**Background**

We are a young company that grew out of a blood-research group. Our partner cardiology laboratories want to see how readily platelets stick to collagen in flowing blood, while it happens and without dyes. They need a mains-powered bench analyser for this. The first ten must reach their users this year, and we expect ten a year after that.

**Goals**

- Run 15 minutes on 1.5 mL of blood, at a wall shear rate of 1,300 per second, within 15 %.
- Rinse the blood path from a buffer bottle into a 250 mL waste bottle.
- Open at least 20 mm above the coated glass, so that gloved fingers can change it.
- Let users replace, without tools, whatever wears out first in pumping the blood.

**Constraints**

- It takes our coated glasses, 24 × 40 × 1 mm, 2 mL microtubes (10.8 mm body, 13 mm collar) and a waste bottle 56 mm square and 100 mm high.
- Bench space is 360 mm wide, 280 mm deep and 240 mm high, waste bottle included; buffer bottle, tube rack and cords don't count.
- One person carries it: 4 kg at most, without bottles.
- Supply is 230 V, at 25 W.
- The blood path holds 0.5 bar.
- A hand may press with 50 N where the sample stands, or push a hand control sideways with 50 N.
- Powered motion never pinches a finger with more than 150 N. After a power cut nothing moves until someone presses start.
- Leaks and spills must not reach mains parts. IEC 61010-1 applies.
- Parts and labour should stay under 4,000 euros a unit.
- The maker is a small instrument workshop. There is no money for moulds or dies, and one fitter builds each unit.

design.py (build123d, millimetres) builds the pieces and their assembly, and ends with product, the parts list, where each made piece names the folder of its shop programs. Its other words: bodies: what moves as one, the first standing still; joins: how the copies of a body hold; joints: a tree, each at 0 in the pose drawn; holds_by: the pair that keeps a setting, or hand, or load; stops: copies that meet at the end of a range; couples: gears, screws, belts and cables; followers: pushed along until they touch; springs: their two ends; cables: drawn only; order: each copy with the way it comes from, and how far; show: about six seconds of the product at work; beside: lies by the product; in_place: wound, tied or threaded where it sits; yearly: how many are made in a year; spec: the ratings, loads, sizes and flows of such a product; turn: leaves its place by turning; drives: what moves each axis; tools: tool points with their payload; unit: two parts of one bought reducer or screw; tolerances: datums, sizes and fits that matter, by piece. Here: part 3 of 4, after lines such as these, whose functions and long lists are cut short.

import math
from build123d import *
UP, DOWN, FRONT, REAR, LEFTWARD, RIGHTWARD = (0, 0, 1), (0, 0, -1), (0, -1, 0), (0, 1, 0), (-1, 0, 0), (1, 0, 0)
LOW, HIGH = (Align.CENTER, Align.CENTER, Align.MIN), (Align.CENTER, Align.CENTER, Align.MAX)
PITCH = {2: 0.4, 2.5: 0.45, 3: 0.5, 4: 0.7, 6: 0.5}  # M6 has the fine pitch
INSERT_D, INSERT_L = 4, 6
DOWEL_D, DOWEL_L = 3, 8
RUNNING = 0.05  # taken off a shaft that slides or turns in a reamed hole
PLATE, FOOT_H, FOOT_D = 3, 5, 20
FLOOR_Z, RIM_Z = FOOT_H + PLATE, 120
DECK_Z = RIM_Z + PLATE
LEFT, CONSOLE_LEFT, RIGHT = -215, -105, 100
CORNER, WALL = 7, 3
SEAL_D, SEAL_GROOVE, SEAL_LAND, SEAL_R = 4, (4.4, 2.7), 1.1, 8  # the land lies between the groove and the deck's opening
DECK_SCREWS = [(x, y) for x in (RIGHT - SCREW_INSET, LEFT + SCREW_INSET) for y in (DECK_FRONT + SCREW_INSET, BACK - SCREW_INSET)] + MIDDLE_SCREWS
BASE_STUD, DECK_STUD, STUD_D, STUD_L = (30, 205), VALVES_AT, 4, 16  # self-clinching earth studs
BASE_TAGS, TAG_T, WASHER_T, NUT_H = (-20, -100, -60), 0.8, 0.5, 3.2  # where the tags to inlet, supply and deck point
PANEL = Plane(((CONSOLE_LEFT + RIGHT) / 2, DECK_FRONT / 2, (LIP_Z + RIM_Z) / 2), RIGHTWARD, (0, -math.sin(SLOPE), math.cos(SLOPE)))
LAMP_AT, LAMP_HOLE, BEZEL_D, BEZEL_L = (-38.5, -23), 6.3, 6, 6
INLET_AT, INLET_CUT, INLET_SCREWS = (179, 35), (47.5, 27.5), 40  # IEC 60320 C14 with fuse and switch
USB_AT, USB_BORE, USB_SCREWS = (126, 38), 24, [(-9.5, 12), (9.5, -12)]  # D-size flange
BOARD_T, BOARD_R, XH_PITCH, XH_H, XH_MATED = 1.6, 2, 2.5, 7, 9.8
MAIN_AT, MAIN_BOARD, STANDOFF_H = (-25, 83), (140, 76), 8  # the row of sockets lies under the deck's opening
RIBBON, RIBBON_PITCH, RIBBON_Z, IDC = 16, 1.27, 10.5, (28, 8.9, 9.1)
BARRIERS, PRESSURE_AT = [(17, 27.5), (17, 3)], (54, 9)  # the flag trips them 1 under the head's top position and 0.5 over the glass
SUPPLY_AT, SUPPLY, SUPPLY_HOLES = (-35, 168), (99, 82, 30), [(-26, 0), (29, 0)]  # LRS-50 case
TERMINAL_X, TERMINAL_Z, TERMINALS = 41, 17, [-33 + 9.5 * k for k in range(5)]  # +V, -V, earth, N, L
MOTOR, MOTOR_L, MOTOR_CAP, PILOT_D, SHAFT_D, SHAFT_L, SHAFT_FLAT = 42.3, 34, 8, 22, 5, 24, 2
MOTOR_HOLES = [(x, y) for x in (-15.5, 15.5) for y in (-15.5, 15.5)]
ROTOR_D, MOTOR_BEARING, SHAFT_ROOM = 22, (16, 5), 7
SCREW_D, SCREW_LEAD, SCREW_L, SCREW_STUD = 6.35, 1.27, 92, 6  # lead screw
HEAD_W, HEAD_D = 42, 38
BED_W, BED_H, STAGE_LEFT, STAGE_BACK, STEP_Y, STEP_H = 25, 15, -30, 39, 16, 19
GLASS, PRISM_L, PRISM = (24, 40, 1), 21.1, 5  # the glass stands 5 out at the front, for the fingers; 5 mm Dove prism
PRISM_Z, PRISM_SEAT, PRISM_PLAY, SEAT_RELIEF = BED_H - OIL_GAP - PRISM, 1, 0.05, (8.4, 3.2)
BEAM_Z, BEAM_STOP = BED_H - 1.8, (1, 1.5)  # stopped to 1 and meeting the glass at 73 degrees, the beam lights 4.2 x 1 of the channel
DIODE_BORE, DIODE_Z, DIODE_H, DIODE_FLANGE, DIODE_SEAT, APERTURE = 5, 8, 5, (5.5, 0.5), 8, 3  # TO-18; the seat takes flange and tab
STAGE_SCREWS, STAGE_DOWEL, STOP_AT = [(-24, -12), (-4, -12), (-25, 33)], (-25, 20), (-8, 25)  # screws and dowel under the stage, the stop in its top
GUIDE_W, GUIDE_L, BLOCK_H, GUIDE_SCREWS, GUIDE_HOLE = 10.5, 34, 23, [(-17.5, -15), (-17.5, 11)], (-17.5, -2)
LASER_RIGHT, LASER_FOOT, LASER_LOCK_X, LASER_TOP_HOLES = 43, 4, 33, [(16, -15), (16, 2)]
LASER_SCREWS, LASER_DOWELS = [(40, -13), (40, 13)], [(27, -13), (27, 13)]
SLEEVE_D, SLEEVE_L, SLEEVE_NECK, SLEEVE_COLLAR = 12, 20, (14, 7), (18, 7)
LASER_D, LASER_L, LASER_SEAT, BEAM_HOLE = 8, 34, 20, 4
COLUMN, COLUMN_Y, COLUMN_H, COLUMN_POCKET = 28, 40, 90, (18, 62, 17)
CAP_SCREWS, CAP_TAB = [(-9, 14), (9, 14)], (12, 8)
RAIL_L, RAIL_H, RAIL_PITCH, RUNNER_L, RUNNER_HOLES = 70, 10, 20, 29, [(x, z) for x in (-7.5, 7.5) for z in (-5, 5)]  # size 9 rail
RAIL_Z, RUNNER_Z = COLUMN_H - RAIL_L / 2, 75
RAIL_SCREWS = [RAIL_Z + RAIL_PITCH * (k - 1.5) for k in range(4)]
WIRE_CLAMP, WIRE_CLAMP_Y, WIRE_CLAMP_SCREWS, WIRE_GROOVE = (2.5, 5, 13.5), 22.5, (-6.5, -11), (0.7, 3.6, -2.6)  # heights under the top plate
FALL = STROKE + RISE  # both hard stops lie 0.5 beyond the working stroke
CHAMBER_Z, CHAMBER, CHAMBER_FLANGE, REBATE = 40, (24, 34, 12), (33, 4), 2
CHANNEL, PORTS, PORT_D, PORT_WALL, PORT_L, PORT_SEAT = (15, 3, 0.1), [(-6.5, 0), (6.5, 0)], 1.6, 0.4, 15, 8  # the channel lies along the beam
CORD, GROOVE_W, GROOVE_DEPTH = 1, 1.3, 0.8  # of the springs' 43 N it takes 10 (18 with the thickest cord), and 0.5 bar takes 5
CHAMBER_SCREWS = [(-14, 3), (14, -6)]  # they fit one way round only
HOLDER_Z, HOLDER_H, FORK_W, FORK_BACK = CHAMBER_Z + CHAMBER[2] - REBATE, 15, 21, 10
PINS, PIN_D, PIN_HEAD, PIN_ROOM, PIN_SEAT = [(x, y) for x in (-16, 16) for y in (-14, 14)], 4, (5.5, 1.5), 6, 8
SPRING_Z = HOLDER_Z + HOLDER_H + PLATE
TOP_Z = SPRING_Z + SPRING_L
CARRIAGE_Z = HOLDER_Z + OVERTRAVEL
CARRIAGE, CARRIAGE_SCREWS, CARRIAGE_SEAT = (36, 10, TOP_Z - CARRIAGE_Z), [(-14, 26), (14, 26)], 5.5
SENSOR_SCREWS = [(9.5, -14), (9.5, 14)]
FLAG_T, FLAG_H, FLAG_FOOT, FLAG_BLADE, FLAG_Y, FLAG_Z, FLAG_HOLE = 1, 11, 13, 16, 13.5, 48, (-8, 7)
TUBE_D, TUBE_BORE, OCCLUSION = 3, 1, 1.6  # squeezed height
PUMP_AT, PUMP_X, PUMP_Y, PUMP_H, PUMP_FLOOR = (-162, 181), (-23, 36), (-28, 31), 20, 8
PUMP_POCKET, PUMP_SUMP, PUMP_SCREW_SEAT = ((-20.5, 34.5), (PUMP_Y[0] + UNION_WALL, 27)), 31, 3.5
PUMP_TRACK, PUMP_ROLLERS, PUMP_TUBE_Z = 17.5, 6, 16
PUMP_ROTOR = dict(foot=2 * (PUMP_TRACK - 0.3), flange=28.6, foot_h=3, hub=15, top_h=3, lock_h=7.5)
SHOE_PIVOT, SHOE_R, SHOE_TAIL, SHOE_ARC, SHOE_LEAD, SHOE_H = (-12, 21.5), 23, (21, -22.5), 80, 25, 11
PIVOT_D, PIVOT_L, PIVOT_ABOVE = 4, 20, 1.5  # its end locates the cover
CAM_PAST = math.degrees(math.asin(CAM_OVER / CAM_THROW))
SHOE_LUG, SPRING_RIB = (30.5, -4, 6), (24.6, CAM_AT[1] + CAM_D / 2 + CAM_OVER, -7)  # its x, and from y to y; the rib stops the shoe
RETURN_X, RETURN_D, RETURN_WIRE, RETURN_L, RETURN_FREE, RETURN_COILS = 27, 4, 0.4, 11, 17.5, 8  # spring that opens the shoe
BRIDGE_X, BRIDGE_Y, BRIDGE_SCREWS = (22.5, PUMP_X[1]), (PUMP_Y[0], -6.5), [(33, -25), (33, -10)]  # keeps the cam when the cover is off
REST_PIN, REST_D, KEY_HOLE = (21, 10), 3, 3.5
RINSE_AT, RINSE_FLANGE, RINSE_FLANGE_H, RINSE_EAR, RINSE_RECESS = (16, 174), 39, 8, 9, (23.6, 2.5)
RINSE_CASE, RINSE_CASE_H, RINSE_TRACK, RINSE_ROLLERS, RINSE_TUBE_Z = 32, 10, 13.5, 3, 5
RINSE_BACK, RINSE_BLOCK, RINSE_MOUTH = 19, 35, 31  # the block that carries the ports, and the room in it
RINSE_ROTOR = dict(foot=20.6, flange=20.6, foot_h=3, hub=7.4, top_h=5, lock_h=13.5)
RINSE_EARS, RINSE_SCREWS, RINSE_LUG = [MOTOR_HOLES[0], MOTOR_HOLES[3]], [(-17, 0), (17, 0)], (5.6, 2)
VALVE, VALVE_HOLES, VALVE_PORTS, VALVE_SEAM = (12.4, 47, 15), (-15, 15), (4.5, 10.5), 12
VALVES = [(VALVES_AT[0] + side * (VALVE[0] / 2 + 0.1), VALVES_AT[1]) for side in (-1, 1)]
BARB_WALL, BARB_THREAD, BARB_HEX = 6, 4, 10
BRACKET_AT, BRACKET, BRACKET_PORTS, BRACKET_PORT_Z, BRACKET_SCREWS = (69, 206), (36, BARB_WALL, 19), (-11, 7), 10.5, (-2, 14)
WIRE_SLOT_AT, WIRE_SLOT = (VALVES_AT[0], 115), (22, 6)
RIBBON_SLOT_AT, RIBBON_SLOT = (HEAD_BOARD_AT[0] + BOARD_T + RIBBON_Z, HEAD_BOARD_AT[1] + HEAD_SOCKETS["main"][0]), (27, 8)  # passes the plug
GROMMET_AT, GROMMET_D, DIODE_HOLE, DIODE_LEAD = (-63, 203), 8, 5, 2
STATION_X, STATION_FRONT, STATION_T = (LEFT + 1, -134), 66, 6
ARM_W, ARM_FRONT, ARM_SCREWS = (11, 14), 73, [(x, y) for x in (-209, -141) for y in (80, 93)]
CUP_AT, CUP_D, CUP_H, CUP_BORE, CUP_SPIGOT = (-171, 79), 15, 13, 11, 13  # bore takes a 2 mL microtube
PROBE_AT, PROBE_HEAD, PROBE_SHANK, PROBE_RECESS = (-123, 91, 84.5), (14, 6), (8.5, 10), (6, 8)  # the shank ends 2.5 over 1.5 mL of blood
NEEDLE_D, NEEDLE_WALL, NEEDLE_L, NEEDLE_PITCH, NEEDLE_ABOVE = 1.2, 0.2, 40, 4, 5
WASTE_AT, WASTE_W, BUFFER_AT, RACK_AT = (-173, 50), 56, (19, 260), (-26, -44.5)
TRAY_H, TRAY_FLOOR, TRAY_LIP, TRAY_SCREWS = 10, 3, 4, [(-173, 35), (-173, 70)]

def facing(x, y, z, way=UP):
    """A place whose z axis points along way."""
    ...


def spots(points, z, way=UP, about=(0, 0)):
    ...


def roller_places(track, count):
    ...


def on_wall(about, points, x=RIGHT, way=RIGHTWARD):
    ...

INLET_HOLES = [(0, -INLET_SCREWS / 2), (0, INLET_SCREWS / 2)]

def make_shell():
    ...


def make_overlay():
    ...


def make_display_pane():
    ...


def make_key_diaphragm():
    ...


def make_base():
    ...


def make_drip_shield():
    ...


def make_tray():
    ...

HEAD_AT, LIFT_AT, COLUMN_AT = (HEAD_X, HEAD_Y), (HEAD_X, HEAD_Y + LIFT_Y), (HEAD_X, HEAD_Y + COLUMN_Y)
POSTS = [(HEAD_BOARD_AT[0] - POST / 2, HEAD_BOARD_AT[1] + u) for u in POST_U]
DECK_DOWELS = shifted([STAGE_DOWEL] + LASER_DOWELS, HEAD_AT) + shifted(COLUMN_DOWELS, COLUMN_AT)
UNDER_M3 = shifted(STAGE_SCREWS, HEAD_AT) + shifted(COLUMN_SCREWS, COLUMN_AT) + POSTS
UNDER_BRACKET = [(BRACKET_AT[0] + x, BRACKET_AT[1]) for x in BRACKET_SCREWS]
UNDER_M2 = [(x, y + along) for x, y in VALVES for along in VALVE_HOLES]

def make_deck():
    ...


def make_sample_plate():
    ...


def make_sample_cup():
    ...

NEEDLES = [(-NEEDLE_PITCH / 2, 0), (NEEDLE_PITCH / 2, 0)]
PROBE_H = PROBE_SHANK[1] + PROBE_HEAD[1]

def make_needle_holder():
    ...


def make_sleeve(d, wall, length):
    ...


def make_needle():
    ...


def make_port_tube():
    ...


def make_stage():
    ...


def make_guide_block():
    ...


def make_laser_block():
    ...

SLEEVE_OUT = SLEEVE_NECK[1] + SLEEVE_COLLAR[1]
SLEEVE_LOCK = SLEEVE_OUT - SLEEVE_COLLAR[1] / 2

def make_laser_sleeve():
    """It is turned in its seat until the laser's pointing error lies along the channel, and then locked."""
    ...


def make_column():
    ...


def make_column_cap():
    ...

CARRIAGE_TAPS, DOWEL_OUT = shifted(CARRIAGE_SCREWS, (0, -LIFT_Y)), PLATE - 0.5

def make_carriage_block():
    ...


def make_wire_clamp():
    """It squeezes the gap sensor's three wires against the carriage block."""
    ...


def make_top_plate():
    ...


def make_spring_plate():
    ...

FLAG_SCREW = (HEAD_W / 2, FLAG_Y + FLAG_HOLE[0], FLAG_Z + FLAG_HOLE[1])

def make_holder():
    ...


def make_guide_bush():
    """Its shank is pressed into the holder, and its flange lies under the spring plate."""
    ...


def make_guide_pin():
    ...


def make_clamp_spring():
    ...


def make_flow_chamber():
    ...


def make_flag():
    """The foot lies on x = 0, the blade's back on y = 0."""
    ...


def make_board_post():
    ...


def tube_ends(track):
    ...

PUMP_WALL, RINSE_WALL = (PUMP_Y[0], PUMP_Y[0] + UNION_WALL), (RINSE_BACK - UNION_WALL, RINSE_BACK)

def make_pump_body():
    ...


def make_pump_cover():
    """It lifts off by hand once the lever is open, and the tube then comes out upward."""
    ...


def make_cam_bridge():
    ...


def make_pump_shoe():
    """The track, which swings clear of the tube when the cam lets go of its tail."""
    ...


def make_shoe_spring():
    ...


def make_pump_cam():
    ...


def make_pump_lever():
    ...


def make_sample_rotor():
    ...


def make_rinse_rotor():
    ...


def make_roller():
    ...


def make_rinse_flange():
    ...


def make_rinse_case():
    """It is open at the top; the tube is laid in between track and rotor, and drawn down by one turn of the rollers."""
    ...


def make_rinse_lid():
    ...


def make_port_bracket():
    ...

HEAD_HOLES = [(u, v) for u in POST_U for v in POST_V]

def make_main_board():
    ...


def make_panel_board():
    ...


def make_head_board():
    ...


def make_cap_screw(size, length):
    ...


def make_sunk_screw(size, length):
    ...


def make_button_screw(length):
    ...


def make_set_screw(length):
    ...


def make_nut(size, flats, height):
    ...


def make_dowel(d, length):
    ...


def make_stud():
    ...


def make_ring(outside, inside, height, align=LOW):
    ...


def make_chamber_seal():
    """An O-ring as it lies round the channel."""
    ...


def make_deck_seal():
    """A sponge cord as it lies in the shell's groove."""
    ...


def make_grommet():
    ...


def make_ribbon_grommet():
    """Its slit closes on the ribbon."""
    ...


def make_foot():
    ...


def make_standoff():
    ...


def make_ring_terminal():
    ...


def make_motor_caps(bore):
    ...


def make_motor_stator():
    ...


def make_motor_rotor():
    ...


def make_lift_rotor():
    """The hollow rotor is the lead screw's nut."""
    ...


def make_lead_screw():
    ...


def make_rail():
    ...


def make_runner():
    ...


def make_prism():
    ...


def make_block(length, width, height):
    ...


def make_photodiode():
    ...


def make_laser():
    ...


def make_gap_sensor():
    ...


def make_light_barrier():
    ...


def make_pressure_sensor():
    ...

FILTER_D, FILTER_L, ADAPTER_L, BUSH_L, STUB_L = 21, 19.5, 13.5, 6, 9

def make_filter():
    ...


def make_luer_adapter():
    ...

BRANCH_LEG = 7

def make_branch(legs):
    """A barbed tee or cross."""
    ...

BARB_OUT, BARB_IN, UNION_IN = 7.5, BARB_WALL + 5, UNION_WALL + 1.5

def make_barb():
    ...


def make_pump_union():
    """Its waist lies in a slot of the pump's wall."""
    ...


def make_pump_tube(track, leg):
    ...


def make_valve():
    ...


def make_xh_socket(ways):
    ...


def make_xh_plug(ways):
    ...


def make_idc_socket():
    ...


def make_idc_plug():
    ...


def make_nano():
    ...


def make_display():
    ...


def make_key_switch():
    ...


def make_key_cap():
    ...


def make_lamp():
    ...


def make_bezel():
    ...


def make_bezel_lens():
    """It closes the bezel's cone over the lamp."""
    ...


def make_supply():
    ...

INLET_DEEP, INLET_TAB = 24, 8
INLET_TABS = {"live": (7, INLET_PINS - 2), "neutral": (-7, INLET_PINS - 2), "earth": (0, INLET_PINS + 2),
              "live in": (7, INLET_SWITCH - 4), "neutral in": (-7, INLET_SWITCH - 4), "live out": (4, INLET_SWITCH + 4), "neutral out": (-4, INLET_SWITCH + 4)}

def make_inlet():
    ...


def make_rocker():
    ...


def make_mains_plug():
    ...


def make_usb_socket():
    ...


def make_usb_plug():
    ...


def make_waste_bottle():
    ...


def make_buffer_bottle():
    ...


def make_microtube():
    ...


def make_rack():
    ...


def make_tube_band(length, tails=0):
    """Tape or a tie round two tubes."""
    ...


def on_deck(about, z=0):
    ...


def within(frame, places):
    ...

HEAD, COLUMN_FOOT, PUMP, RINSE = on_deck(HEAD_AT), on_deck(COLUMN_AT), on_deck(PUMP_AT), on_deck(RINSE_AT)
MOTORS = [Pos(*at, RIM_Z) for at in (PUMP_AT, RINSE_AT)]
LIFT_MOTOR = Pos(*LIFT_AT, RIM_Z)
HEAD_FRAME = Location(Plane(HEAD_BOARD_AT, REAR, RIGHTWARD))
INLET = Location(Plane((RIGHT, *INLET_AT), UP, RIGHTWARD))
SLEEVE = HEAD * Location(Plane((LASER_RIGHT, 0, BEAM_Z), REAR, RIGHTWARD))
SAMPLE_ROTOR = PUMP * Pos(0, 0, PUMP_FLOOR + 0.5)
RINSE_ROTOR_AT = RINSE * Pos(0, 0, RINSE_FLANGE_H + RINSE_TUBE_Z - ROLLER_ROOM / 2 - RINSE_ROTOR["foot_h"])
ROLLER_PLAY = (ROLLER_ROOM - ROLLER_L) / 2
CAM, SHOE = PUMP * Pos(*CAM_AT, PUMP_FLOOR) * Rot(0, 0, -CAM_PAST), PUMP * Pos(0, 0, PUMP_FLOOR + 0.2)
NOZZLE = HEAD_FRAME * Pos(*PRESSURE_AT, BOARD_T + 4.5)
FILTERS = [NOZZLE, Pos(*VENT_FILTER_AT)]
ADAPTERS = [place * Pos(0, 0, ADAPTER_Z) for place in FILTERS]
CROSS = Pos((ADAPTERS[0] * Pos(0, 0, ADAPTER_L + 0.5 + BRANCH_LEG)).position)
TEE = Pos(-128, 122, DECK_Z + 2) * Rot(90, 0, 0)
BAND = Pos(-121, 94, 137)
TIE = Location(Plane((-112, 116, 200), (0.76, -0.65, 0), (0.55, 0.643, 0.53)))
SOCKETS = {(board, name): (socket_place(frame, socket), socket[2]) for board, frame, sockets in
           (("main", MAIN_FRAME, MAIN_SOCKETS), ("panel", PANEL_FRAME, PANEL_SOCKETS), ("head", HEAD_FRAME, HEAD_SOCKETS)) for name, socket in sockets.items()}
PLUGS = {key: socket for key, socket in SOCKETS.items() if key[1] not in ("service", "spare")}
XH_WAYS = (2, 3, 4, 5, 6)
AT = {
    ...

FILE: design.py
    "Socket nut": on_wall(INLET_AT, INLET_HOLES, RIGHT - WALL, LEFTWARD) + on_wall(USB_AT, USB_SCREWS, RIGHT - WALL, LEFTWARD),
    "Deck seal": [Pos(0, 0, RIM_Z - SEAL_GROOVE[1] + SEAL_D / 2)],
    "Deck": [Pos(0, 0, RIM_Z)],
    "Deck screw": spots(DECK_SCREWS, DECK_Z),
    "Grommet": spots([GROMMET_AT], RIM_Z),
    "Ribbon grommet": spots([RIBBON_SLOT_AT], RIM_Z),
    "Dowel": spots(DECK_DOWELS, RIM_Z),
    "Mounting screw": spots(UNDER_M3, RIM_Z, DOWN),
    "Sample plate": [Pos(0, 0, DECK_Z - STATION_T)],
    "Sample plate screw": spots(ARM_SCREWS, DECK_Z),
    "Sample plate nut": spots(ARM_SCREWS, DECK_Z - STATION_T, DOWN),
    "Sample cup": [on_deck(CUP_AT)],
    "Microtube": [on_deck(CUP_AT, CUP_H)],
    "Pump motor caps": MOTORS,
    "Pump motor stator": MOTORS,
    "Pump motor rotor": [MOTORS[0], MOTORS[1] * Rot(0, 0, -90)],
    "Pump motor bearing": [motor * Pos(0, 0, z) for motor in MOTORS for z in (1 - MOTOR_CAP, 2 - MOTOR_L)],
    "Lift motor caps": [LIFT_MOTOR],
    "Lift motor stator": [LIFT_MOTOR],
    "Lift motor rotor": [LIFT_MOTOR],
    "Lift motor bearing": [LIFT_MOTOR * Pos(0, 0, z) for z in (1 - MOTOR_CAP, 2 - MOTOR_L)],
    "Lead screw": [on_deck(LIFT_AT, CARRIAGE_Z)],
    "Lift motor screw": spots(MOTOR_HOLES, DECK_Z, about=LIFT_AT),
    "Stage": [HEAD],
    "Photodiode": [HEAD * Pos(0, 0, DIODE_Z)],
    "Prism": [HEAD * Pos(0, 0, PRISM_Z)],
    "Glass": [HEAD * Pos(0, STEP_Y - GLASS[1] / 2, BED_H)],
    "Guide block": [HEAD * Pos(0, 0, BED_H)],
    "Guide screw": within(HEAD, spots(GUIDE_SCREWS, BLOCK_H - 4)),
    "Stop screw": [HEAD * Pos(*STOP_AT, CARRIAGE_Z - FALL - 3)],
    "Stop nut": [HEAD * Pos(*STOP_AT, STEP_H)],
    "Laser block": [HEAD],
    "Laser block screw": within(HEAD, spots(LASER_SCREWS, LASER_FOOT)),
    "Laser sleeve": [SLEEVE],
    "Laser": [SLEEVE * Pos(0, 0, SLEEVE_OUT - LASER_SEAT)],
    "Laser set screw": [SLEEVE * facing(LASER_D / 2 - 0.02 + 5, 0, SLEEVE_LOCK, RIGHTWARD)],
    "Sleeve lock screw": [HEAD * Pos(LASER_LOCK_X, 0, BEAM_Z + (SLEEVE_D - RUNNING) / 2 + 8)],
    "Sleeve lock nut": [HEAD * Pos(LASER_LOCK_X, 0, BLOCK_H)],
    "Column": [COLUMN_FOOT],
    "Column cap": [COLUMN_FOOT * Pos(0, 0, COLUMN_H)],
    "Cap screw": within(COLUMN_FOOT, spots(CAP_SCREWS, COLUMN_H + PLATE)),
    "Rail": [COLUMN_FOOT * Pos(0, 0, RAIL_Z)],
    "Rail screw": [COLUMN_FOOT * facing(0, -3, z, FRONT) for z in RAIL_SCREWS],
    "Rail runner": [COLUMN_FOOT * Pos(0, 0, RUNNER_Z)],
    "Carriage block": [on_deck(LIFT_AT, CARRIAGE_Z)],
    "Carriage dowel": [on_deck(LIFT_AT, TOP_Z + DOWEL_OUT - DOWEL_L)],
    "Wire clamp": [HEAD * Pos(CARRIAGE[0] / 2, WIRE_CLAMP_Y, TOP_Z)],
    "Wire clamp screw": [HEAD * facing(CARRIAGE[0] / 2 + WIRE_CLAMP[0], WIRE_CLAMP_Y, TOP_Z + z, RIGHTWARD) for z in WIRE_CLAMP_SCREWS],
    "Runner screw": [COLUMN_FOOT * facing(x, -RAIL_H - CARRIAGE_SEAT, RUNNER_Z + z, FRONT) for x, z in RUNNER_HOLES],
    "Top plate": [HEAD * Pos(0, 0, TOP_Z)],
    "Top plate screw": within(HEAD, spots(CARRIAGE_SCREWS, TOP_Z + PLATE)),
    "Guide pin": within(HEAD, spots(PINS, HOLDER_Z + PIN_SEAT)),
    "Guide bush": within(HEAD, spots(PINS, HOLDER_Z + PIN_SEAT)),
    "Left pin screw": within(HEAD, spots(PINS[:2], TOP_Z + PLATE)),
    "Right pin screw": within(HEAD, spots(PINS[2:], TOP_Z + PLATE)),
    "Gap sensor": [HEAD * Pos(0, 0, TOP_Z)],
    "Sensor screw": within(HEAD, spots(SENSOR_SCREWS, TOP_Z + PLATE)),
    "Clamp spring": within(HEAD, spots(PINS, SPRING_Z)),
    "Spring plate": [HEAD * Pos(0, 0, SPRING_Z - PLATE)],
    "Holder": [HEAD * Pos(0, 0, HOLDER_Z)],
    "Flow chamber": [HEAD * Pos(0, 0, CHAMBER_Z)],
    "Chamber screw": within(HEAD, spots(CHAMBER_SCREWS, SPRING_Z)),
    "Chamber seal": [HEAD * Pos(0, 0, CHAMBER_Z + GROOVE_DEPTH - CORD / 2)],
    "Port tube": within(HEAD, spots(PORTS, CHAMBER_Z + CHAMBER[2] - PORT_SEAT)),
    "Flag": [HEAD * Pos(HEAD_W / 2, FLAG_Y, FLAG_Z)],
    "Flag screw": [HEAD * facing(FLAG_SCREW[0] + FLAG_T, *FLAG_SCREW[1:], RIGHTWARD)],
    "Board post": spots(POSTS, DECK_Z),
    "Head board": [HEAD_FRAME],
    "Head board screw": within(HEAD_FRAME, spots(HEAD_HOLES, BOARD_T)),
    "Light barrier": within(HEAD_FRAME, spots(BARRIERS, 0, DOWN)),
    "Pressure sensor": [HEAD_FRAME * Pos(*PRESSURE_AT, BOARD_T)],
    "Nozzle bush": [NOZZLE],
    "Disc filter": FILTERS,
    "Luer adapter": ADAPTERS,
    "Tube stub": [ADAPTERS[0] * Pos(0, 0, ADAPTER_L + 0.25 - STUB_L / 2)],
    "Tube cross": [CROSS],
    "Pump body": [PUMP],
    "Pump screw": within(PUMP, spots(MOTOR_HOLES, PUMP_SCREW_SEAT)) + within(RINSE, spots(RINSE_EARS, PUMP_SCREW_SEAT)),
    "Sample rotor": [SAMPLE_ROTOR],
    "Sample set screw": [SAMPLE_ROTOR * facing(0, -SHAFT_FLAT - 5, PUMP_ROTOR["lock_h"], FRONT)],
    "Sample roller pin": within(SAMPLE_ROTOR, spots(roller_places(PUMP_TRACK, PUMP_ROLLERS), 0)),
    "Roller": within(SAMPLE_ROTOR, spots(roller_places(PUMP_TRACK, PUMP_ROLLERS), PUMP_ROTOR["foot_h"] + ROLLER_PLAY))
    + within(RINSE_ROTOR_AT, spots(roller_places(RINSE_TRACK, RINSE_ROLLERS), RINSE_ROTOR["foot_h"] + ROLLER_PLAY)),
    "Sample pump tube": [PUMP * Pos(0, 0, PUMP_TUBE_Z)],
    "Shoe pivot": [PUMP * Pos(*SHOE_PIVOT, PUMP_H + PIVOT_ABOVE - PIVOT_L)],
    "Pump shoe": [SHOE],
    "Shoe spring": [SHOE * facing(RETURN_X, SPRING_RIB[2], SHOE_H / 2, REAR)],
    "Pump cam": [CAM],
    "Pump cover": [PUMP * Pos(0, 0, PUMP_H)],
    "Cam bridge": [PUMP * Pos(0, 0, PUMP_H)],
    "Bridge screw": within(PUMP, spots(BRIDGE_SCREWS, PUMP_H + PLATE)),

    "Pump lever": [CAM * Pos(0, 0, PUMP_H - PUMP_FLOOR + PLATE + 0.5)],
    "Tube rest": [PUMP * facing(REST_PIN[0], PUMP_WALL[1], REST_PIN[1], FRONT)],
    "Rinse flange": [RINSE],
    "Rinse rotor": [RINSE_ROTOR_AT],
    "Rinse set screw": [RINSE_ROTOR_AT * facing(-SHAFT_FLAT - 6, 0, RINSE_ROTOR["lock_h"], LEFTWARD)],
    "Rinse roller pin": within(RINSE_ROTOR_AT, spots(roller_places(RINSE_TRACK, RINSE_ROLLERS), 0)),
    "Rinse case": [RINSE * Pos(0, 0, RINSE_FLANGE_H)],
    "Rinse lid": [RINSE * Pos(0, 0, RINSE_FLANGE_H + RINSE_CASE_H)],
    "Rinse case screw": within(RINSE, spots(RINSE_SCREWS, RINSE_FLANGE_H + RINSE_CASE_H + RINSE_LUG[1])),
    "Rinse pump tube": [RINSE * Pos(0, 0, RINSE_FLANGE_H + RINSE_TUBE_Z) * Rot(0, 0, 180)],
    "Pump union": [PUMP * facing(x, PUMP_Y[0], PUMP_TUBE_Z, FRONT) for x in tube_ends(PUMP_TRACK)]
    + [RINSE * facing(x, RINSE_BACK, RINSE_FLANGE_H + RINSE_TUBE_Z, REAR) for x in tube_ends(RINSE_TRACK)],
    "Barb": [on_deck(BRACKET_AT) * facing(x, -BRACKET[1] / 2, BRACKET_PORT_Z, FRONT) for x in BRACKET_PORTS],
    "Valve": spots(VALVES, DECK_Z),
    "Valve screw": spots(UNDER_M2, RIM_Z, DOWN),
    "Port bracket": [on_deck(BRACKET_AT)],
    "Bracket screw": spots(UNDER_BRACKET, RIM_Z, DOWN),
    "Needle holder": [Pos(*PROBE_AT)],
    "Needle": spots(NEEDLES, PROBE_AT[2] + PROBE_H + NEEDLE_ABOVE - NEEDLE_L, about=PROBE_AT),
    "Tube tee": [TEE],
    "Tube tag": [Pos(-131, 119.8, DECK_Z)],
    "Tube tape": [BAND],
    "Tube tie": [TIE],
    "Waste bottle": [Pos(*WASTE_AT, FLOOR_Z + TRAY_FLOOR)],
    "Buffer bottle": [Pos(*BUFFER_AT, 0)],
    "Tube rack": [Pos(*RACK_AT, 0)],
    **{f"Socket {ways}-way": [place for place, count in SOCKETS.values() if count == ways] for ways in (*XH_WAYS, RIBBON)},
    **{f"Plug {ways}-way": [place for place, count in PLUGS.values() if count == ways] for ways in (*XH_WAYS, RIBBON)},
}


def placed(name, piece):
    return [place * piece for place in AT[name]]


if __name__ == "__main__":
    assembly = Compound(children=[
        *placed("Base", make_base()),  # Base
        *placed("Foot", make_foot()),  # Foot
        *placed("Foot screw", make_button_screw(5)),  # Foot screw
        *placed("Tray", make_tray()),  # Tray
        *placed("Tray screw", make_sunk_screw(3, 6)),  # Tray screw
        *placed("Power supply", make_supply()),  # Power supply
        *placed("Supply screw", make_button_screw(6)),  # Supply screw
        *placed("Earth stud", make_stud()),  # Earth stud
        *placed("Earth tag", make_ring_terminal()),  # Earth tag
        *placed("Earth washer", make_ring(8, 4.3, WASHER_T)),  # Earth washer
        *placed("Earth nut", make_nut(STUD_D, 7, NUT_H)),  # Earth nut
        *placed("Standoff", make_standoff()),  # Standoff
        *placed("Main board", make_main_board()),  # Main board
        *placed("Main board screw", make_button_screw(6)),  # Main board screw
        *placed("Controller module", make_nano()),  # Controller module
        *placed("Shell", make_shell()),  # Shell
        *placed("Insert", make_ring(INSERT_D, 3, INSERT_L, HIGH)),  # Insert
        *placed("Base screw", make_button_screw(8)),  # Base screw
        *placed("Drip shield", make_drip_shield()),  # Drip shield
        *placed("Shield insert", make_ring(INSERT_D, 3, INSERT_L, HIGH)),  # Shield insert
        *placed("Shield screw", make_button_screw(8)),  # Shield screw
        *placed("Overlay", make_overlay()),  # Overlay
        *placed("Display pane", make_display_pane()),  # Display pane
        *placed("Key diaphragm", make_key_diaphragm()),  # Key diaphragm
        *placed("Lamp bezel", make_bezel()),  # Lamp bezel
        *placed("Bezel lens", make_bezel_lens()),  # Bezel lens
        *placed("Bezel nut", make_nut(BEZEL_D, 8, 2)),  # Bezel nut
        *placed("Panel board", make_panel_board()),  # Panel board
        *placed("Panel board screw", make_button_screw(6)),  # Panel board screw
        *placed("Display", make_display()),  # Display
        *placed("Key switch", make_key_switch()),  # Key switch
        *placed("Lit key", make_key_cap()),  # Lit key
        *placed("Dark key", make_key_cap()),  # Dark key
        *placed("Lamp", make_lamp()),  # Lamp
        *placed("Mains inlet", make_inlet()),  # Mains inlet
        *placed("Mains rocker", make_rocker()),  # Mains rocker
        *placed("Mains plug", make_mains_plug()),  # Mains plug
        *placed("USB socket", make_usb_socket()),  # USB socket
        *placed("USB plug", make_usb_plug()),  # USB plug
        *placed("Socket screw", make_sunk_screw(3, 10)),  # Socket screw
        *placed("Socket nut", make_nut(3, 5.5, 2.4)),  # Socket nut
        *placed("Deck seal", make_deck_seal()),  # Deck seal
        *placed("Deck", make_deck()),  # Deck
        *placed("Deck screw", make_sunk_screw(3, 8)),  # Deck screw
        *placed("Grommet", make_grommet()),  # Grommet
        *placed("Ribbon grommet", make_ribbon_grommet()),  # Ribbon grommet
        *placed("Dowel", make_dowel(DOWEL_D, DOWEL_L)),  # Dowel
        *placed("Mounting screw", make_sunk_screw(3, 8)),  # Mounting screw
        *placed("Sample plate", make_sample_plate()),  # Sample plate
        *placed("Sample plate screw", make_sunk_screw(3, 10)),  # Sample plate screw
        *placed("Sample plate nut", make_nut(3, 5.5, 2.4)),  # Sample plate nut
        *placed("Sample cup", make_sample_cup()),  # Sample cup
        *placed("Microtube", make_microtube()),  # Microtube
        *placed("Pump motor caps", make_motor_caps(SHAFT_D)),  # Pump motor caps
        *placed("Pump motor stator", make_motor_stator()),  # Pump motor stator
        *placed("Pump motor rotor", make_motor_rotor()),  # Pump motor rotor
        *placed("Pump motor bearing", make_ring(MOTOR_BEARING[0], SHAFT_D + 0.04, MOTOR_BEARING[1])),  # Pump motor bearing
        *placed("Lift motor caps", make_motor_caps(10)),  # Lift motor caps
        *placed("Lift motor stator", make_motor_stator()),  # Lift motor stator
        *placed("Lift motor rotor", make_lift_rotor()),  # Lift motor rotor
        *placed("Lift motor bearing", make_ring(MOTOR_BEARING[0], 10.04, MOTOR_BEARING[1])),  # Lift motor bearing
        *placed("Lead screw", make_lead_screw()),  # Lead screw
        *placed("Lift motor screw", make_sunk_screw(3, 6)),  # Lift motor screw
        *placed("Stage", make_stage()),  # Stage
        *placed("Photodiode", make_photodiode()),  # Photodiode
        *placed("Prism", make_prism()),  # Prism
        *placed("Glass", make_block(*GLASS)),  # Glass
        *placed("Guide block", make_guide_block()),  # Guide block
        *placed("Guide screw", make_cap_screw(2.5, 8)),  # Guide screw
        *placed("Stop screw", make_cap_screw(3, 10)),  # Stop screw
        *placed("Stop nut", make_nut(3, 5.5, 1.5)),  # Stop nut
        *placed("Laser block", make_laser_block()),  # Laser block
        *placed("Laser block screw", make_cap_screw(2.5, 8)),  # Laser block screw
        *placed("Laser sleeve", make_laser_sleeve()),  # Laser sleeve
        *placed("Laser", make_laser()),  # Laser
        *placed("Laser set screw", make_set_screw(5)),  # Laser set screw
        *placed("Sleeve lock screw", make_cap_screw(2.5, 8)),  # Sleeve lock screw
        *placed("Sleeve lock nut", make_nut(2.5, 5, 2)),  # Sleeve lock nut
        *placed("Column", make_column()),  # Column
        *placed("Column cap", make_column_cap()),  # Column cap
        *placed("Cap screw", make_sunk_screw(2.5, 8)),  # Cap screw
        *placed("Rail", make_rail()),  # Rail
        *placed("Rail screw", make_cap_screw(3, 8)),  # Rail screw
        *placed("Rail runner", make_runner()),  # Rail runner
        *placed("Carriage block", make_carriage_block()),  # Carriage block
        *placed("Carriage dowel", make_dowel(DOWEL_D, DOWEL_L)),  # Carriage dowel
        *placed("Wire clamp", make_wire_clamp()),  # Wire clamp
        *placed("Wire clamp screw", make_cap_screw(2, 6)),  # Wire clamp screw
        *placed("Runner screw", make_cap_screw(3, 8)),  # Runner screw
        *placed("Top plate", make_top_plate()),  # Top plate
        *placed("Top plate screw", make_cap_screw(2.5, 8)),  # Top plate screw
        *placed("Guide pin", make_guide_pin()),  # Guide pin
        *placed("Guide bush", make_guide_bush()),  # Guide bush
        *placed("Left pin screw", make_sunk_screw(2, 8)),  # Left pin screw
        *placed("Right pin screw", make_cap_screw(2, 8)),  # Right pin screw
        *placed("Gap sensor", make_gap_sensor()),  # Gap sensor
        *placed("Sensor screw", make_cap_screw(2, 6)),  # Sensor screw
        *placed("Clamp spring", make_clamp_spring()),  # Clamp spring
        *placed("Spring plate", make_spring_plate()),  # Spring plate
        *placed("Holder", make_holder()),  # Holder
        *placed("Flow chamber", make_flow_chamber()),  # Flow chamber
        *placed("Chamber screw", make_cap_screw(2.5, 20)),  # Chamber screw
        *placed("Chamber seal", make_chamber_seal()),  # Chamber seal
        *placed("Port tube", make_port_tube()),  # Port tube
        *placed("Flag", make_flag()),  # Flag
        *placed("Flag screw", make_cap_screw(2.5, 5)),  # Flag screw
        *placed("Board post", make_board_post()),  # Board post
        *placed("Head board", make_head_board()),  # Head board
        *placed("Head board screw", make_cap_screw(2.5, 6)),  # Head board screw
        *placed("Light barrier", make_light_barrier()),  # Light barrier
        *placed("Pressure sensor", make_pressure_sensor()),  # Pressure sensor
        *placed("Nozzle bush", make_sleeve(4.2, 0.55, BUSH_L)),  # Nozzle bush
        *placed("Disc filter", make_filter()),  # Disc filter
        *placed("Luer adapter", make_luer_adapter()),  # Luer adapter
        *placed("Tube stub", make_sleeve(3, 0.7, STUB_L)),  # Tube stub
        *placed("Tube cross", make_branch(4)),  # Tube cross
        *placed("Pump body", make_pump_body()),  # Pump body
        *placed("Pump screw", make_cap_screw(3, 10)),  # Pump screw
        *placed("Sample rotor", make_sample_rotor()),  # Sample rotor
        *placed("Sample set screw", make_set_screw(5)),  # Sample set screw
        *placed("Sample roller pin", make_dowel(DOWEL_D, 14)),  # Sample roller pin
        *placed("Roller", make_roller()),  # Roller
        *placed("Sample pump tube", make_pump_tube(PUMP_TRACK, -PUMP_Y[0] - UNION_IN - 1)),  # Sample pump tube
        *placed("Shoe pivot", make_dowel(PIVOT_D, PIVOT_L)),  # Shoe pivot
        *placed("Pump shoe", make_pump_shoe()),  # Pump shoe
        *placed("Shoe spring", make_shoe_spring()),  # Shoe spring
        *placed("Pump cam", make_pump_cam()),  # Pump cam
        *placed("Pump cover", make_pump_cover()),  # Pump cover
        *placed("Cam bridge", make_cam_bridge()),  # Cam bridge
        *placed("Bridge screw", make_sunk_screw(2, 8)),  # Bridge screw
        *placed("Pump lever", make_pump_lever()),  # Pump lever
        *placed("Tube rest", make_dowel(REST_D, 10)),  # Tube rest
        *placed("Rinse flange", make_rinse_flange()),  # Rinse flange
        *placed("Rinse rotor", make_rinse_rotor()),  # Rinse rotor
        *placed("Rinse set screw", make_set_screw(6)),  # Rinse set screw
        *placed("Rinse roller pin", make_dowel(DOWEL_D, 14)),  # Rinse roller pin
        *placed("Rinse case", make_rinse_case()),  # Rinse case
        *placed("Rinse lid", make_rinse_lid()),  # Rinse lid
        *placed("Rinse case screw", make_cap_screw(2, 16)),  # Rinse case screw
        *placed("Rinse pump tube", make_pump_tube(RINSE_TRACK, RINSE_BACK - UNION_IN - 1)),  # Rinse pump tube
        *placed("Pump union", make_pump_union()),  # Pump union
        *placed("Barb", make_barb()),  # Barb
        *placed("Valve", make_valve()),  # Valve
        *placed("Valve screw", make_sunk_screw(2, 6)),  # Valve screw
        *placed("Port bracket", make_port_bracket()),  # Port bracket
        *placed("Bracket screw", make_sunk_screw(3, 10)),  # Bracket screw
        *placed("Needle holder", make_needle_holder()),  # Needle holder
        *placed("Needle", make_needle()),  # Needle
        *placed("Tube tee", make_branch(3)),  # Tube tee
        *placed("Tube tag", make_block(24, 0.4, 8)),  # Tube tag
        *placed("Tube tape", make_tube_band(13)),  # Tube tape
        *placed("Tube tie", make_tube_band(2, 6)),  # Tube tie
        *placed("Waste bottle", make_waste_bottle()),  # Waste bottle
        *placed("Buffer bottle", make_buffer_bottle()),  # Buffer bottle
        *placed("Tube rack", make_rack()),  # Tube rack
        *placed("Socket 2-way", make_xh_socket(2)),  # Socket 2-way
        *placed("Socket 3-way", make_xh_socket(3)),  # Socket 3-way
        *placed("Socket 4-way", make_xh_socket(4)),  # Socket 4-way
        *placed("Socket 5-way", make_xh_socket(5)),  # Socket 5-way
        *placed("Socket 6-way", make_xh_socket(6)),  # Socket 6-way
        *placed("Socket 16-way", make_idc_socket()),  # Socket 16-way
        *placed("Plug 2-way", make_xh_plug(2)),  # Plug 2-way
        *placed("Plug 3-way", make_xh_plug(3)),  # Plug 3-way
        *placed("Plug 4-way", make_xh_plug(4)),  # Plug 4-way
        *placed("Plug 5-way", make_xh_plug(5)),  # Plug 5-way
        *placed("Plug 6-way", make_xh_plug(6)),  # Plug 6-way
        *placed("Plug 16-way", make_idc_plug()),  # Plug 16-way
    ])


# ---------------------------------------------------------------- product


def copies(*names):
    return [f"{name}-{k + 1}" for name in names for k in range(len(AT[name]))]


def some(name, *numbers):
    return [f"{name}-{k}" for k in numbers]


def xh(kind, key):
    """The copy's name of a board's socket or plug."""
    table = SOCKETS if kind == "Socket" else PLUGS
    ways = table[key][1]
    return f"{kind} {ways}-way-{[k for k in table if table[k][1] == ways].index(key) + 1}"


def point(place, x=0, y=0, z=0):
    return [round(v, 2) for v in (place * Pos(x, y, z)).position]


def outlet(place, x=0, y=0, z=0, way=UP):
    """A cable's end on a piece, and the way in which it leaves."""
    return point(place, x, y, z), Vector(point(place, *way)) - Vector(point(place))


def cable(d, finish, start, *through, moving=("frame", 0)):
    """From one outlet, through points (or points with their ways), to another; the first points may ride on a moving body."""
    *middle, end = through
    points = [Vector(p[0] if len(p) == 2 else p) for p in (start, *middle, end)]
    ways = [Vector(start[1]), *(Vector(p[1]) if len(p) == 2 else (c - b).normalized() + (b - a).normalized()
        for p, a, b, c in zip(middle, points, points[1:], points[2:])), -Vector(end[1])]
    return {"d": d, "finish": finish, "through": [[moving[0] if k < moving[1] else "frame", list(p), [round(v, 3) for v in way.normalized()]]
        for k, (p, way) in enumerate(zip(points, ways))]}


def plug(board, name, pin=None):
    """The outlet of a plug's whole lead, or of the wire on one of its pins, which count from 1 as on the board."""
    place, ways = PLUGS[board, name]
    return outlet(place, (pin - (ways + 1) / 2) * XH_PITCH if pin else 0, 0, XH_MATED)


def motor_lead(motor):
    return outlet(motor, 0, -MOTOR / 2 - 3, 4 - MOTOR_L, FRONT)


def terminal(k):
    return outlet(AT["Power supply"][0], TERMINAL_X + 3.3, TERMINALS[k], TERMINAL_Z + 1.3, RIGHTWARD)


def tab(name):
    return outlet(INLET, *INLET_TABS[name], -INLET_DEEP - INLET_TAB, DOWN)


def earth_tag(k):
    return outlet(AT["Earth tag"][k], 16, 0, 1.8, RIGHTWARD)


def barb(name, k):
    return outlet(AT[name][k], z=BARB_OUT - 4)


def branch(place, way):
    return outlet(place, *((BRANCH_LEG - 3) * v for v in way), way)


def valve_port(k, port):
    return outlet(AT["Valve"][k], 0, VALVE[1] / 2 + 2, VALVE_PORTS[port], REAR)


def valve_wire(k, name, pin, finish):
    """It hangs in a bight over the drip shield, and climbs over the rim to its plug."""
    side, lane, end = (pin - 1.5) * XH_PITCH, (2 * k + pin) * 1.6, plug("main", name, pin)
    x = VALVES[k][0] + side
    return cable(1.2, finish, outlet(AT["Valve"][k], side, 2 - VALVE[1] / 2, VALVE[2] - 2.5, FRONT), (x, 119, 133), (x, WIRE_SLOT_AT[1], 122),
        (x + 1, 117, 100), (64 + lane, 138, 73), (70 + lane, 172, 65), (58, 190 + lane, 63), (46 - lane, 172, 63), (44 - lane, 146, 67),
        (end[0][0] + 12, 124, 74), (end[0][0] + 1, 114, 56), end)


def panel_core(pin, finish):
    """Like pins are joined; as the panel's socket faces down, the lead makes half a twist."""
    across = (pin - 3.5) * XH_PITCH
    return cable(1.2, finish, plug("main", "panel", pin), (across - 17, 107, 42), (-11, 89, 45 + 0.6 * across), (-4 - 0.8 * across, 73, 47),
        plug("panel", "main", pin))


def sensor_wire(pin, finish):
    """It runs back through the wire clamp, and down to the head board in a slack loop."""
    across, clamp = pin - 2, AT["Wire clamp"][0]
    z, x, half = WIRE_GROOVE[2] + across, WIRE_GROOVE[0] / 2, WIRE_CLAMP[1] / 2 + 1
    return cable(1, finish, outlet(AT["Gap sensor"][0], 19, 1, z - 2, RIGHTWARD), point(HEAD, 23, 6, TOP_Z + z - 1), point(HEAD, 20.5, 14, TOP_Z + z),
        (point(clamp, x, -half, z), REAR), (point(clamp, x, half, z), REAR), (-61, 184, 202 + across), (-60 + across, 189, 190), (-63, 185 + 2 * across, 178),
        plug("head", "gap", pin), moving=("lift", 6))


def ribbon_core(k):
    """The ribbon climbs over the drip shield's rim, sags into it, and makes a quarter twist on its way up through the deck."""
    across, (x, y), edge = (k - (RIBBON - 1) / 2) * RIBBON_PITCH, RIBBON_SLOT_AT, IDC[1] / 2 - 1.19
    twist = [(x + across * math.cos(math.radians(angle)), y + across * math.sin(math.radians(angle)), z) for angle, z in ((25, 82), (65, 100))]
    return cable(1.2, "grey plastic" if k else "red plastic", outlet(PLUGS["main", "head"][0], across, -edge, RIBBON_Z, FRONT), (across - 42, 104, 36),
        (across - 42, 107, 56), (across - 41, 125, 70), (across - 38, 156, 62), (across - 33, 187, 62), *twist, ((x, y + across, RIM_Z - 3), UP),
        outlet(PLUGS["head", "main"][0], across, -edge, RIBBON_Z, FRONT))


def made(name, material, finish):
    return {name: {"folder": name.lower().replace(" ", "_"), "material": material, "finish": finish}}


def bought(name, what, material=None, finish=None, grams=None, **more):
    return {name: {"bought": what, **{key: value for key, value in (("material", material), ("finish", finish), ("grams", grams)) if value}, **more}}


def tapped(size, points, z0, z1, male=False):
    return [{"male": male, "d": size, "pitch": PITCH[size], "from": [x, y, z0], "to": [x, y, z1]} for x, y in points]


def put(what, way=UP, travel=30, **more):
    return {"put": copies(what) if isinstance(what, str) and what in AT else [what] if isinstance(what, str) else what, "from": [round(v, 4) for v in way],
        "travel": travel, **more}


def first(name):
    return {"put": some(name, 1)}


def joined(name, to, how):
    return [[copy, to, how] for copy in (copies(name) if isinstance(name, str) else name)]


def hinge(name, on, at, **more):
    return {"name": name, "type": "hinge", "on": on, "moves": name, "at": at, "axis": list(UP), **more}


ALU, SHEET, BLACK, ACETAL = "aluminium 6061-T6", "aluminium 5052-H32", "#1b1b1d anodised aluminium", "acetal (POM)"
PUMP_MOTOR = "NEMA stepper motor 17, 42 x 34, D shaft 5, 0.26 N m, 1.3 A"
LIFT_UNIT = "non-captive lead screw stepper motor NEMA 17 x 34, screw 6.35 x 1.27, 1.3 A"
RAIL_UNIT = "profile rail and carriage miniature 9, standard, 70 long, 1.86 kN"
INLET_UNIT = "IEC appliance inlet with switch and slow fuse 2 A, C14, 10 A, screwed"
KEY_UNIT = "illuminated push switch 12 x 12 with cap, LED 10 mA"
BEZEL_UNIT = "sealed chrome bezel M6 x 0.5 with lens, for a 3 mm LED"
TUBING = "#e6dcc4 plastic"
OUTWARD, INWARD = tuple(PANEL.z_dir), tuple(-PANEL.z_dir)
SAMPLE_ROLLERS = some("Roller", *range(1, PUMP_ROLLERS + 1))
RINSE_ROLLER_COPIES = copies("Roller")[PUMP_ROLLERS:]
KEY_CAPS = copies("Lit key", "Dark key")
KEY_NAMES = ("start key", "stop key", "head key")
MOUNTING = copies("Mounting screw")
PANEL_LEAD = ("red", "black", "white", "yellow", "orange", "grey")  # 5 V, return, data, clock, run, start
UNIONS, MAIN_PLUGS = copies("Pump union"), [xh("Plug", key) for key in PLUGS if key[0] == "main"]
CAM_OPEN = round(180 + 2 * CAM_PAST, 1)
TURNS = 360 / SCREW_LEAD  # degrees of the lift's rotor for one mm

product = {
    "name": "Microfluidic platelet adhesion analyser",
    "yearly": 10,
    "pieces": {
        **made("Base", SHEET, "black paint"),
        **bought("Foot", "rubber foot 20 x 5, screw hole M3", "rubber", "black rubber", 1.6),
        **bought("Foot screw", "ISO7380 M3x5"),
        **made("Tray", "PA12", "black plastic"),
        **bought("Tray screw", "ISO10642 M3x6", finish="stainless steel"),
        **bought("Power supply", "enclosed power supply LRS-50-12, 230 V to 12 V 50 W, 4.2 A, 99 x 82 x 30", "aluminium", "aluminium", 230,
            threads=tapped(3, SUPPLY_HOLES, 0, 4)),
        **bought("Supply screw", "ISO7380 M3x6"),
        **bought("Earth stud", "STUD M4x16"),
        **bought("Earth tag", "crimp ring terminal M4, 0.5-1.5 mm2", "copper", "tin", 0.6),
        **bought("Earth washer", "toothed lock washer M4, DIN 6798 A", "spring steel", "zinc steel", 0.15),
        **bought("Earth nut", "ISO4032 M4"),
        **bought("Standoff", "brass board pillar M3 x 8 with a 3 mm stud", "brass", "brass", 1.7,
            threads=tapped(3, [(0, 0)], 0, -PLATE, True) + tapped(3, [(0, 0)], STANDOFF_H, 2)),
        **made("Main board", "FR4", "green plastic"),
        **bought("Main board screw", "ISO7380 M3x6"),
        **bought("Controller module", "Arduino Nano controller module, 5 V", "FR4", "#1c4f8a plastic", 7),
        **made("Shell", "PA12", "white paint"),  # a flame-retardant PA12, as it houses mains
        **bought("Insert", "INSERT M3x6"),
        **bought("Base screw", "ISO7380 M3x8"),
        **made("Drip shield", "PA12", "white paint"),
        **bought("Shield insert", "INSERT M3x6"),
        **bought("Shield screw", "ISO7380 M3x8"),
        **made("Overlay", "PET", "#0668ac plastic"),
        **made("Display pane", "PET", "#1b1d20 clear"),
        **made("Key diaphragm", "rubber EPDM", "black rubber"),
        **bought("Lamp bezel", BEZEL_UNIT, "brass", "chrome", 0.9, threads=tapped(BEZEL_D, [(0, 0)], 0, -BEZEL_L, True)),
        **bought("Bezel lens", BEZEL_UNIT, "PC", "#2c3a36 plastic", 0.03),
        **bought("Bezel nut", "bezel nut M6 x 0.5", "brass", "chrome", 0.4, threads=tapped(BEZEL_D, [(0, 0)], 0, 2)),
        **made("Panel board", "FR4", "green plastic"),
        **bought("Panel board screw", "ISO7380 M3x6"),
        **bought("Display", "OLED display module 128 x 32, I2C, 5 V 0.1 W", "glass", "black plastic", 12),
        **bought("Key switch", KEY_UNIT, "PA6", "black plastic", 1.5),
        **bought("Lit key", KEY_UNIT, "PC", "#ff9548 plastic", 0.8),
        **bought("Dark key", KEY_UNIT, "PC", "#a9b0b8 plastic", 0.8),
        **bought("Lamp", "LED 3 mm green 10 mA on a spacer", "epoxy", "#2c3a36 plastic", 0.2),
        **bought("Mains inlet", INLET_UNIT, "PA6", "black plastic", 28),
        **bought("Mains rocker", INLET_UNIT, "PC", "black plastic", 1.5),
        **bought("Mains plug", "C13 connector with moulded strain relief, on a detachable cord 3 x 0.75 mm2", "PVC", "black plastic", 35),
        **bought("USB socket", "USB-B feed-through socket, D-size flange", "zinc", "black paint", 24),
        **bought("USB plug", "USB cable with B plug", "PVC", "black plastic", 10),
        **bought("Socket screw", "ISO10642 M3x10", finish="stainless steel"),
        **bought("Socket nut", "ISO4032 M3"),
        **bought("Deck seal", "closed-cell EPDM sponge cord 4, cut 780 long, ends bonded", "foam", "black rubber", 3),
        **made("Deck", ALU, BLACK),
        **bought("Deck screw", "ISO10642 M3x8", finish="stainless steel"),
        **bought("Grommet", "push-in cable grommet 8 x 2 for 3 mm plate", "rubber", "black rubber", 0.5, flexible=True),
        **bought("Ribbon grommet", "split flat-cable grommet 27 x 8 for 3 mm plate", "rubber", "black rubber", 1.6, flexible=True),
        **bought("Dowel", "ISO2338 3x8"),
        **bought("Mounting screw", "ISO10642 M3x8", finish="stainless steel"),
        **made("Sample plate", ACETAL, "black plastic"),
        **bought("Sample plate screw", "ISO10642 M3x10", finish="stainless steel"),
        **bought("Sample plate nut", "ISO4032 M3", finish="stainless steel"),
        **made("Sample cup", ACETAL, "black plastic"),
        **bought("Microtube", "microtube 2 mL", "PP", "#e2e0d8 plastic", 1, prop=True),
        **bought("Pump motor caps", PUMP_MOTOR, "die-cast aluminium", "aluminium", 50, threads=tapped(3, MOTOR_HOLES, 0, -4.5)),
        **bought("Pump motor stator", PUMP_MOTOR, "laminated steel", "black paint", 115),
        **bought("Pump motor rotor", PUMP_MOTOR, "steel", "ground steel", 47),
        **bought("Pump motor bearing", PUMP_MOTOR, "bearing steel", "ground steel", 4.5),
        **bought("Lift motor caps", LIFT_UNIT, "die-cast aluminium", "aluminium", 50, threads=tapped(3, MOTOR_HOLES, 0, -4.5)),
        **bought("Lift motor stator", LIFT_UNIT, "laminated steel", "black paint", 115),
        **bought("Lift motor rotor", LIFT_UNIT, "steel", "brass", 44),
        **bought("Lift motor bearing", LIFT_UNIT, "bearing steel", "ground steel", 3),
        **bought("Lead screw", LIFT_UNIT, "stainless steel 303", "stainless steel", 20, threads=tapped(4, [(0, 0)], 0, SCREW_STUD, True)),
        **bought("Lift motor screw", "ISO10642 M3x6", finish="stainless steel"),
        **made("Stage", ALU, BLACK),
        **bought("Photodiode", "silicon photodiode, TO-18", "steel", "stainless steel", 0.3),
        **bought("Prism", "Dove prism 5 mm, N-BK7", "glass", "clear", 1),
        **bought("Glass", "coated optical glass 24 x 40 x 1", "glass", "clear", 2.4),
        **made("Guide block", ALU, BLACK),
        **bought("Guide screw", "ISO4762 M2.5x8", finish="stainless steel"),
        **bought("Stop screw", "ISO4762 M3x10", finish="stainless steel"),
        **bought("Stop nut", "ISO4035 M3"),
        **made("Laser block", ALU, BLACK),
        **bought("Laser block screw", "ISO4762 M2.5x8", finish="stainless steel"),
        **made("Laser sleeve", "stainless steel 303", "stainless steel"),
        **bought("Laser", "laser diode module 650 nm 1 mW, 5 V 30 mA, 8 x 34", "brass", "black paint", 8),
        **bought("Laser set screw", "ISO4026 M3x5"),
        **bought("Sleeve lock screw", "ISO4762 M2.5x8", finish="stainless steel"),
        **bought("Sleeve lock nut", "ISO4032 M2.5"),
        **made("Column", ALU, BLACK),
        **made("Column cap", ALU, BLACK),
        **bought("Cap screw", "ISO10642 M2.5x8", finish="stainless steel"),
        **bought("Rail", RAIL_UNIT, "bearing steel", "ground steel", 27),
        **bought("Rail screw", "ISO4762 M3x8", finish="stainless steel"),
        **bought("Rail runner", RAIL_UNIT, "bearing steel", "ground steel", 16,
                 threads=[{"male": False, "d": 3, "pitch": PITCH[3], "from": [x, -RAIL_H, z], "to": [x, 3 - RAIL_H, z]} for x, z in RUNNER_HOLES]),
        **made("Carriage block", ALU, "#4c4c50 anodised aluminium"),
        **bought("Carriage dowel", "ISO2338 3x8"),
        **made("Wire clamp", "PA12", "black plastic"),
        **bought("Wire clamp screw", "ISO4762 M2x6", finish="stainless steel"),
        **bought("Runner screw", "ISO4762 M3x8", finish="stainless steel"),
        **made("Top plate", "brass C260", "brass"),
        **bought("Top plate screw", "ISO4762 M2.5x8", finish="stainless steel"),
        **made("Guide pin", "stainless steel 303", "stainless steel"),
        **made("Guide bush", "phosphor bronze", "bronze"),
        **bought("Left pin screw", "ISO10642 M2x8", finish="stainless steel"),
        **bought("Right pin screw", "ISO4762 M2x8", finish="stainless steel"),
        **bought("Gap sensor", "reflective distance sensor, 5 V 20 mA, 0 to 2 V out, three wires", "PC", "#e8d9c2 plastic", 2,
            threads=tapped(2, SENSOR_SCREWS, 0, -3.5)),
        **bought("Sensor screw", "ISO4762 M2x6", finish="stainless steel"),
        **made("Clamp spring", "spring steel", "brass"),
        **made("Spring plate", "brass C260", "brass"),
        **made("Holder", ALU, BLACK),
        **made("Flow chamber", "titanium grade 2", "titanium"),
        **bought("Chamber screw", "ISO4762 M2.5x20", finish="stainless steel"),
        **bought("Chamber seal", "O-ring 10 x 1, medical silicone, 50 Shore A", "silicone", "#b5482f rubber", 0.03),
        **made("Port tube", "stainless steel 316", "stainless steel"),
        **made("Flag", "stainless steel 304", "stainless steel"),
        **bought("Flag screw", "ISO4762 M2.5x5", finish="stainless steel"),
        **made("Board post", ALU, BLACK),
        **made("Head board", "FR4", "#12b383 plastic"),
        **bought("Head board screw", "ISO4762 M2.5x6", finish="stainless steel"),
        **bought("Light barrier", "slotted photo-interrupter ITR9608", "PC", "black plastic", 0.8),
        **bought("Pressure sensor", "pressure sensor XGZP6847D, -100 to 100 kPa, 5 V", "PPS", "black plastic", 0.7),
        **bought("Nozzle bush", "silicone tube 4 x 3, cut 6 long", "silicone", TUBING, 0.04),
        **bought("Disc filter", "hydrophobic disc filter 17 mm, PTFE 0.2 um, female Luer to male Luer", "PP", "white plastic", 1.5),
        **bought("Luer adapter", "female Luer to 1.6 mm barb", "PP", "white plastic", 0.2),
        **bought("Tube stub", "silicone tube 3 x 1.6, cut 9 long", "silicone", "#dfe3e4 plastic", 0.05),
        **bought("Tube cross", "barbed cross 1.6 mm", "PP", "white plastic", 0.2),
        **made("Pump body", ALU, BLACK),
        **bought("Pump screw", "ISO4762 M3x10", finish="stainless steel"),
        **made("Sample rotor", ALU, BLACK),
        **bought("Sample set screw", "ISO4026 M3x5"),
        **bought("Sample roller pin", "ISO2338 3x14"),
        **made("Roller", ACETAL, "#f0e6c4 plastic"),
        **bought("Sample pump tube", "silicone pump tube 3 x 1, Shore 40 A", "silicone", TUBING, 0.7, tube=TUBE_D),
        **bought("Shoe pivot", "ISO2338 4x20"),
        **made("Pump shoe", ALU, BLACK),
        **made("Shoe spring", "stainless steel 304", "stainless steel"),
        **made("Pump cam", "brass C360", "brass"),
        **made("Pump cover", ALU, BLACK),
        **made("Cam bridge", ALU, BLACK),
        **bought("Bridge screw", "ISO10642 M2x8", finish="stainless steel"),
        **made("Pump lever", "PA12", "#a3202e plastic"),
        **bought("Tube rest", "ISO2338 3x10"),
        **made("Rinse flange", ACETAL, "white plastic"),
        **made("Rinse rotor", "brass C360", "brass"),
        **bought("Rinse set screw", "ISO4026 M3x6"),
        **bought("Rinse roller pin", "ISO2338 3x14"),
        **made("Rinse case", "acrylic", "clear"),
        **made("Rinse lid", "resin", "clear"),
        **bought("Rinse case screw", "ISO4762 M2x16", finish="stainless steel"),
        **bought("Rinse pump tube", "silicone pump tube 3 x 1, Shore 40 A, short", "silicone", TUBING, 0.5, tube=TUBE_D),
        **bought("Pump union", "pump tube connector with retaining collars and 1.6 mm barbs", "PP", "white plastic", 0.15),
        **bought("Barb", "threaded bulkhead union M4 with 1.6 mm barbs", "PP", "white plastic", 0.3, threads=tapped(4, [(0, 0)], 0, -BARB_WALL, True)),
        **bought("Valve", "miniature media-separated solenoid valve 2/2, normally closed, 12 V 1.5 W", "PPS", "#e9dfcc plastic", 28,
            threads=tapped(2, [(0, y) for y in VALVE_HOLES], 0, 4)),
        **bought("Valve screw", "ISO10642 M2x6", finish="stainless steel"),
        **made("Port bracket", ACETAL, "white plastic"),
        **bought("Bracket screw", "ISO10642 M3x10", finish="stainless steel"),
        **made("Needle holder", "PVC", "black plastic"),
        **made("Needle", "stainless steel 316", "stainless steel"),
        **bought("Tube tee", "barbed tee 1.6 mm", "PA6", "#a9c77a plastic", 0.2),
        **bought("Tube tag", "tape flag", "PVC", "#a9c77a plastic", 0.1),
        **bought("Tube tape", "tape band", "PVC", "#a9c77a plastic", 0.1),
        **bought("Tube tie", "twist tie", "PVC", "black plastic", 0.1),
        **bought("Waste bottle", "square wide-mouth bottle 250 mL", "HDPE", "#e2e0d8 plastic", 26),
        **bought("Buffer bottle", "round wide-mouth bottle 500 mL", "HDPE", "#d8dcdf plastic", 40),
        **bought("Tube rack", "microtube rack, 80 places", "PP", "#0a86cc plastic", 130),
        **{f"{kind} {ways}-way": {"bought": f"JST XH {what}, {ways} ways, 3 A", "material": "PA6", "finish": "white plastic", "grams": round(0.15 * ways, 1)}
           for kind, what in (("Socket", "header"), ("Plug", "housing with contacts")) for ways in XH_WAYS},
        **bought("Socket 16-way", "IDC board connector, boxed pin header, 2 x 8 ways, 1 A", "PBT", "black plastic", 2.4),
        **bought("Plug 16-way", "IDC ribbon connector with contacts, 2 x 8 ways, 1 A", "PBT", "black plastic", 1.8),
    },
    "bodies": {
        "frame": copies("Base"),
        "lift": copies("Rail runner", "Carriage block", "Runner screw", "Lead screw", "Top plate", "Top plate screw", "Guide pin", "Left pin screw",
            "Right pin screw", "Gap sensor", "Sensor screw", "Clamp spring", "Carriage dowel", "Wire clamp", "Wire clamp screw"),
        "float": copies("Holder", "Guide bush", "Spring plate", "Flow chamber", "Chamber screw", "Chamber seal", "Port tube", "Flag", "Flag screw"),
        "lift rotor": copies("Lift motor rotor"),
        "sample pump": ["Pump motor rotor-1", *copies("Sample rotor", "Sample set screw", "Sample roller pin")],
        "rinse pump": ["Pump motor rotor-2", *copies("Rinse rotor", "Rinse set screw", "Rinse roller pin")],
        **{f"roller {k + 1}": [roller] for k, roller in enumerate(copies("Roller"))},
        "cam": copies("Pump cam", "Pump lever"),
        "shoe": copies("Pump shoe"),
        **{name: [cap] for name, cap in zip(KEY_NAMES, KEY_CAPS)},
        "mains switch": copies("Mains rocker"),
    },

    "joins": [
        *joined("Insert", "Shell-1", "press"), *joined("Shield insert", "Drip shield-1", "press"), ["Overlay-1", "Shell-1", "glue"],
        *joined(copies("Display pane", "Key diaphragm", "Deck seal"), "Shell-1", "glue"), ["Overlay-1", "Display pane-1", "glue"],
        ["Bezel lens-1", "Lamp bezel-1", "glue"],
        ["Earth stud-1", "Base-1", "press"], ["Earth stud-2", "Deck-1", "press"], *joined("Dowel", "Deck-1", "press"),
        *joined(copies("Grommet", "Ribbon grommet"), "Deck-1", "snap"),
        ["Controller module-1", "Main board-1", "solder"], *joined(copies("Display", "Key switch", "Lamp"), "Panel board-1", "solder"),
        *joined(copies("Light barrier", "Pressure sensor"), "Head board-1", "solder"),
        *[[xh("Socket", key), f"{key[0].title()} board-1", "solder"] for key in SOCKETS], *[[xh("Plug", key), xh("Socket", key), "press"] for key in PLUGS],
        ["Mains plug-1", "Mains inlet-1", "press"], ["USB plug-1", "USB socket-1", "press"],
        ["Sample cup-1", "Sample plate-1", "snap"], ["Microtube-1", "Sample cup-1", "rests"], *joined("Needle", "Needle holder-1", "glue"),
        ["Photodiode-1", "Stage-1", "glue"], ["Prism-1", "Stage-1", "glue"], ["Glass-1", "Stage-1", "rests"],
        *joined("Port tube", "Flow chamber-1", "glue"), ["Chamber seal-1", "Flow chamber-1", "glue"], ["Carriage dowel-1", "Carriage block-1", "press"],
        *joined("Guide bush", "Holder-1", "press"),
        *joined(["Pressure sensor-1", "Disc filter-1"], "Nozzle bush-1", "press"), *joined(["Luer adapter-1", "Tube cross-1"], "Tube stub-1", "press"),
        *[[adapter, disc, "press"] for adapter, disc in zip(copies("Luer adapter"), copies("Disc filter"))], ["Tube tag-1", "Tube tee-1", "glue"],
        *joined("Sample roller pin", "Sample rotor-1", "press"), *joined("Rinse roller pin", "Rinse rotor-1", "press"),
        ["Shoe pivot-1", "Pump body-1", "press"], ["Tube rest-1", "Pump body-1", "glue"], ["Pump lever-1", "Pump cam-1", "glue"],
        *joined(UNIONS[:2], "Sample pump tube-1", "press"), *joined(UNIONS[2:], "Rinse pump tube-1", "press"),
        ["Pump cover-1", "Pump body-1", "rests"], ["Waste bottle-1", "Tray-1", "rests"],
    ],
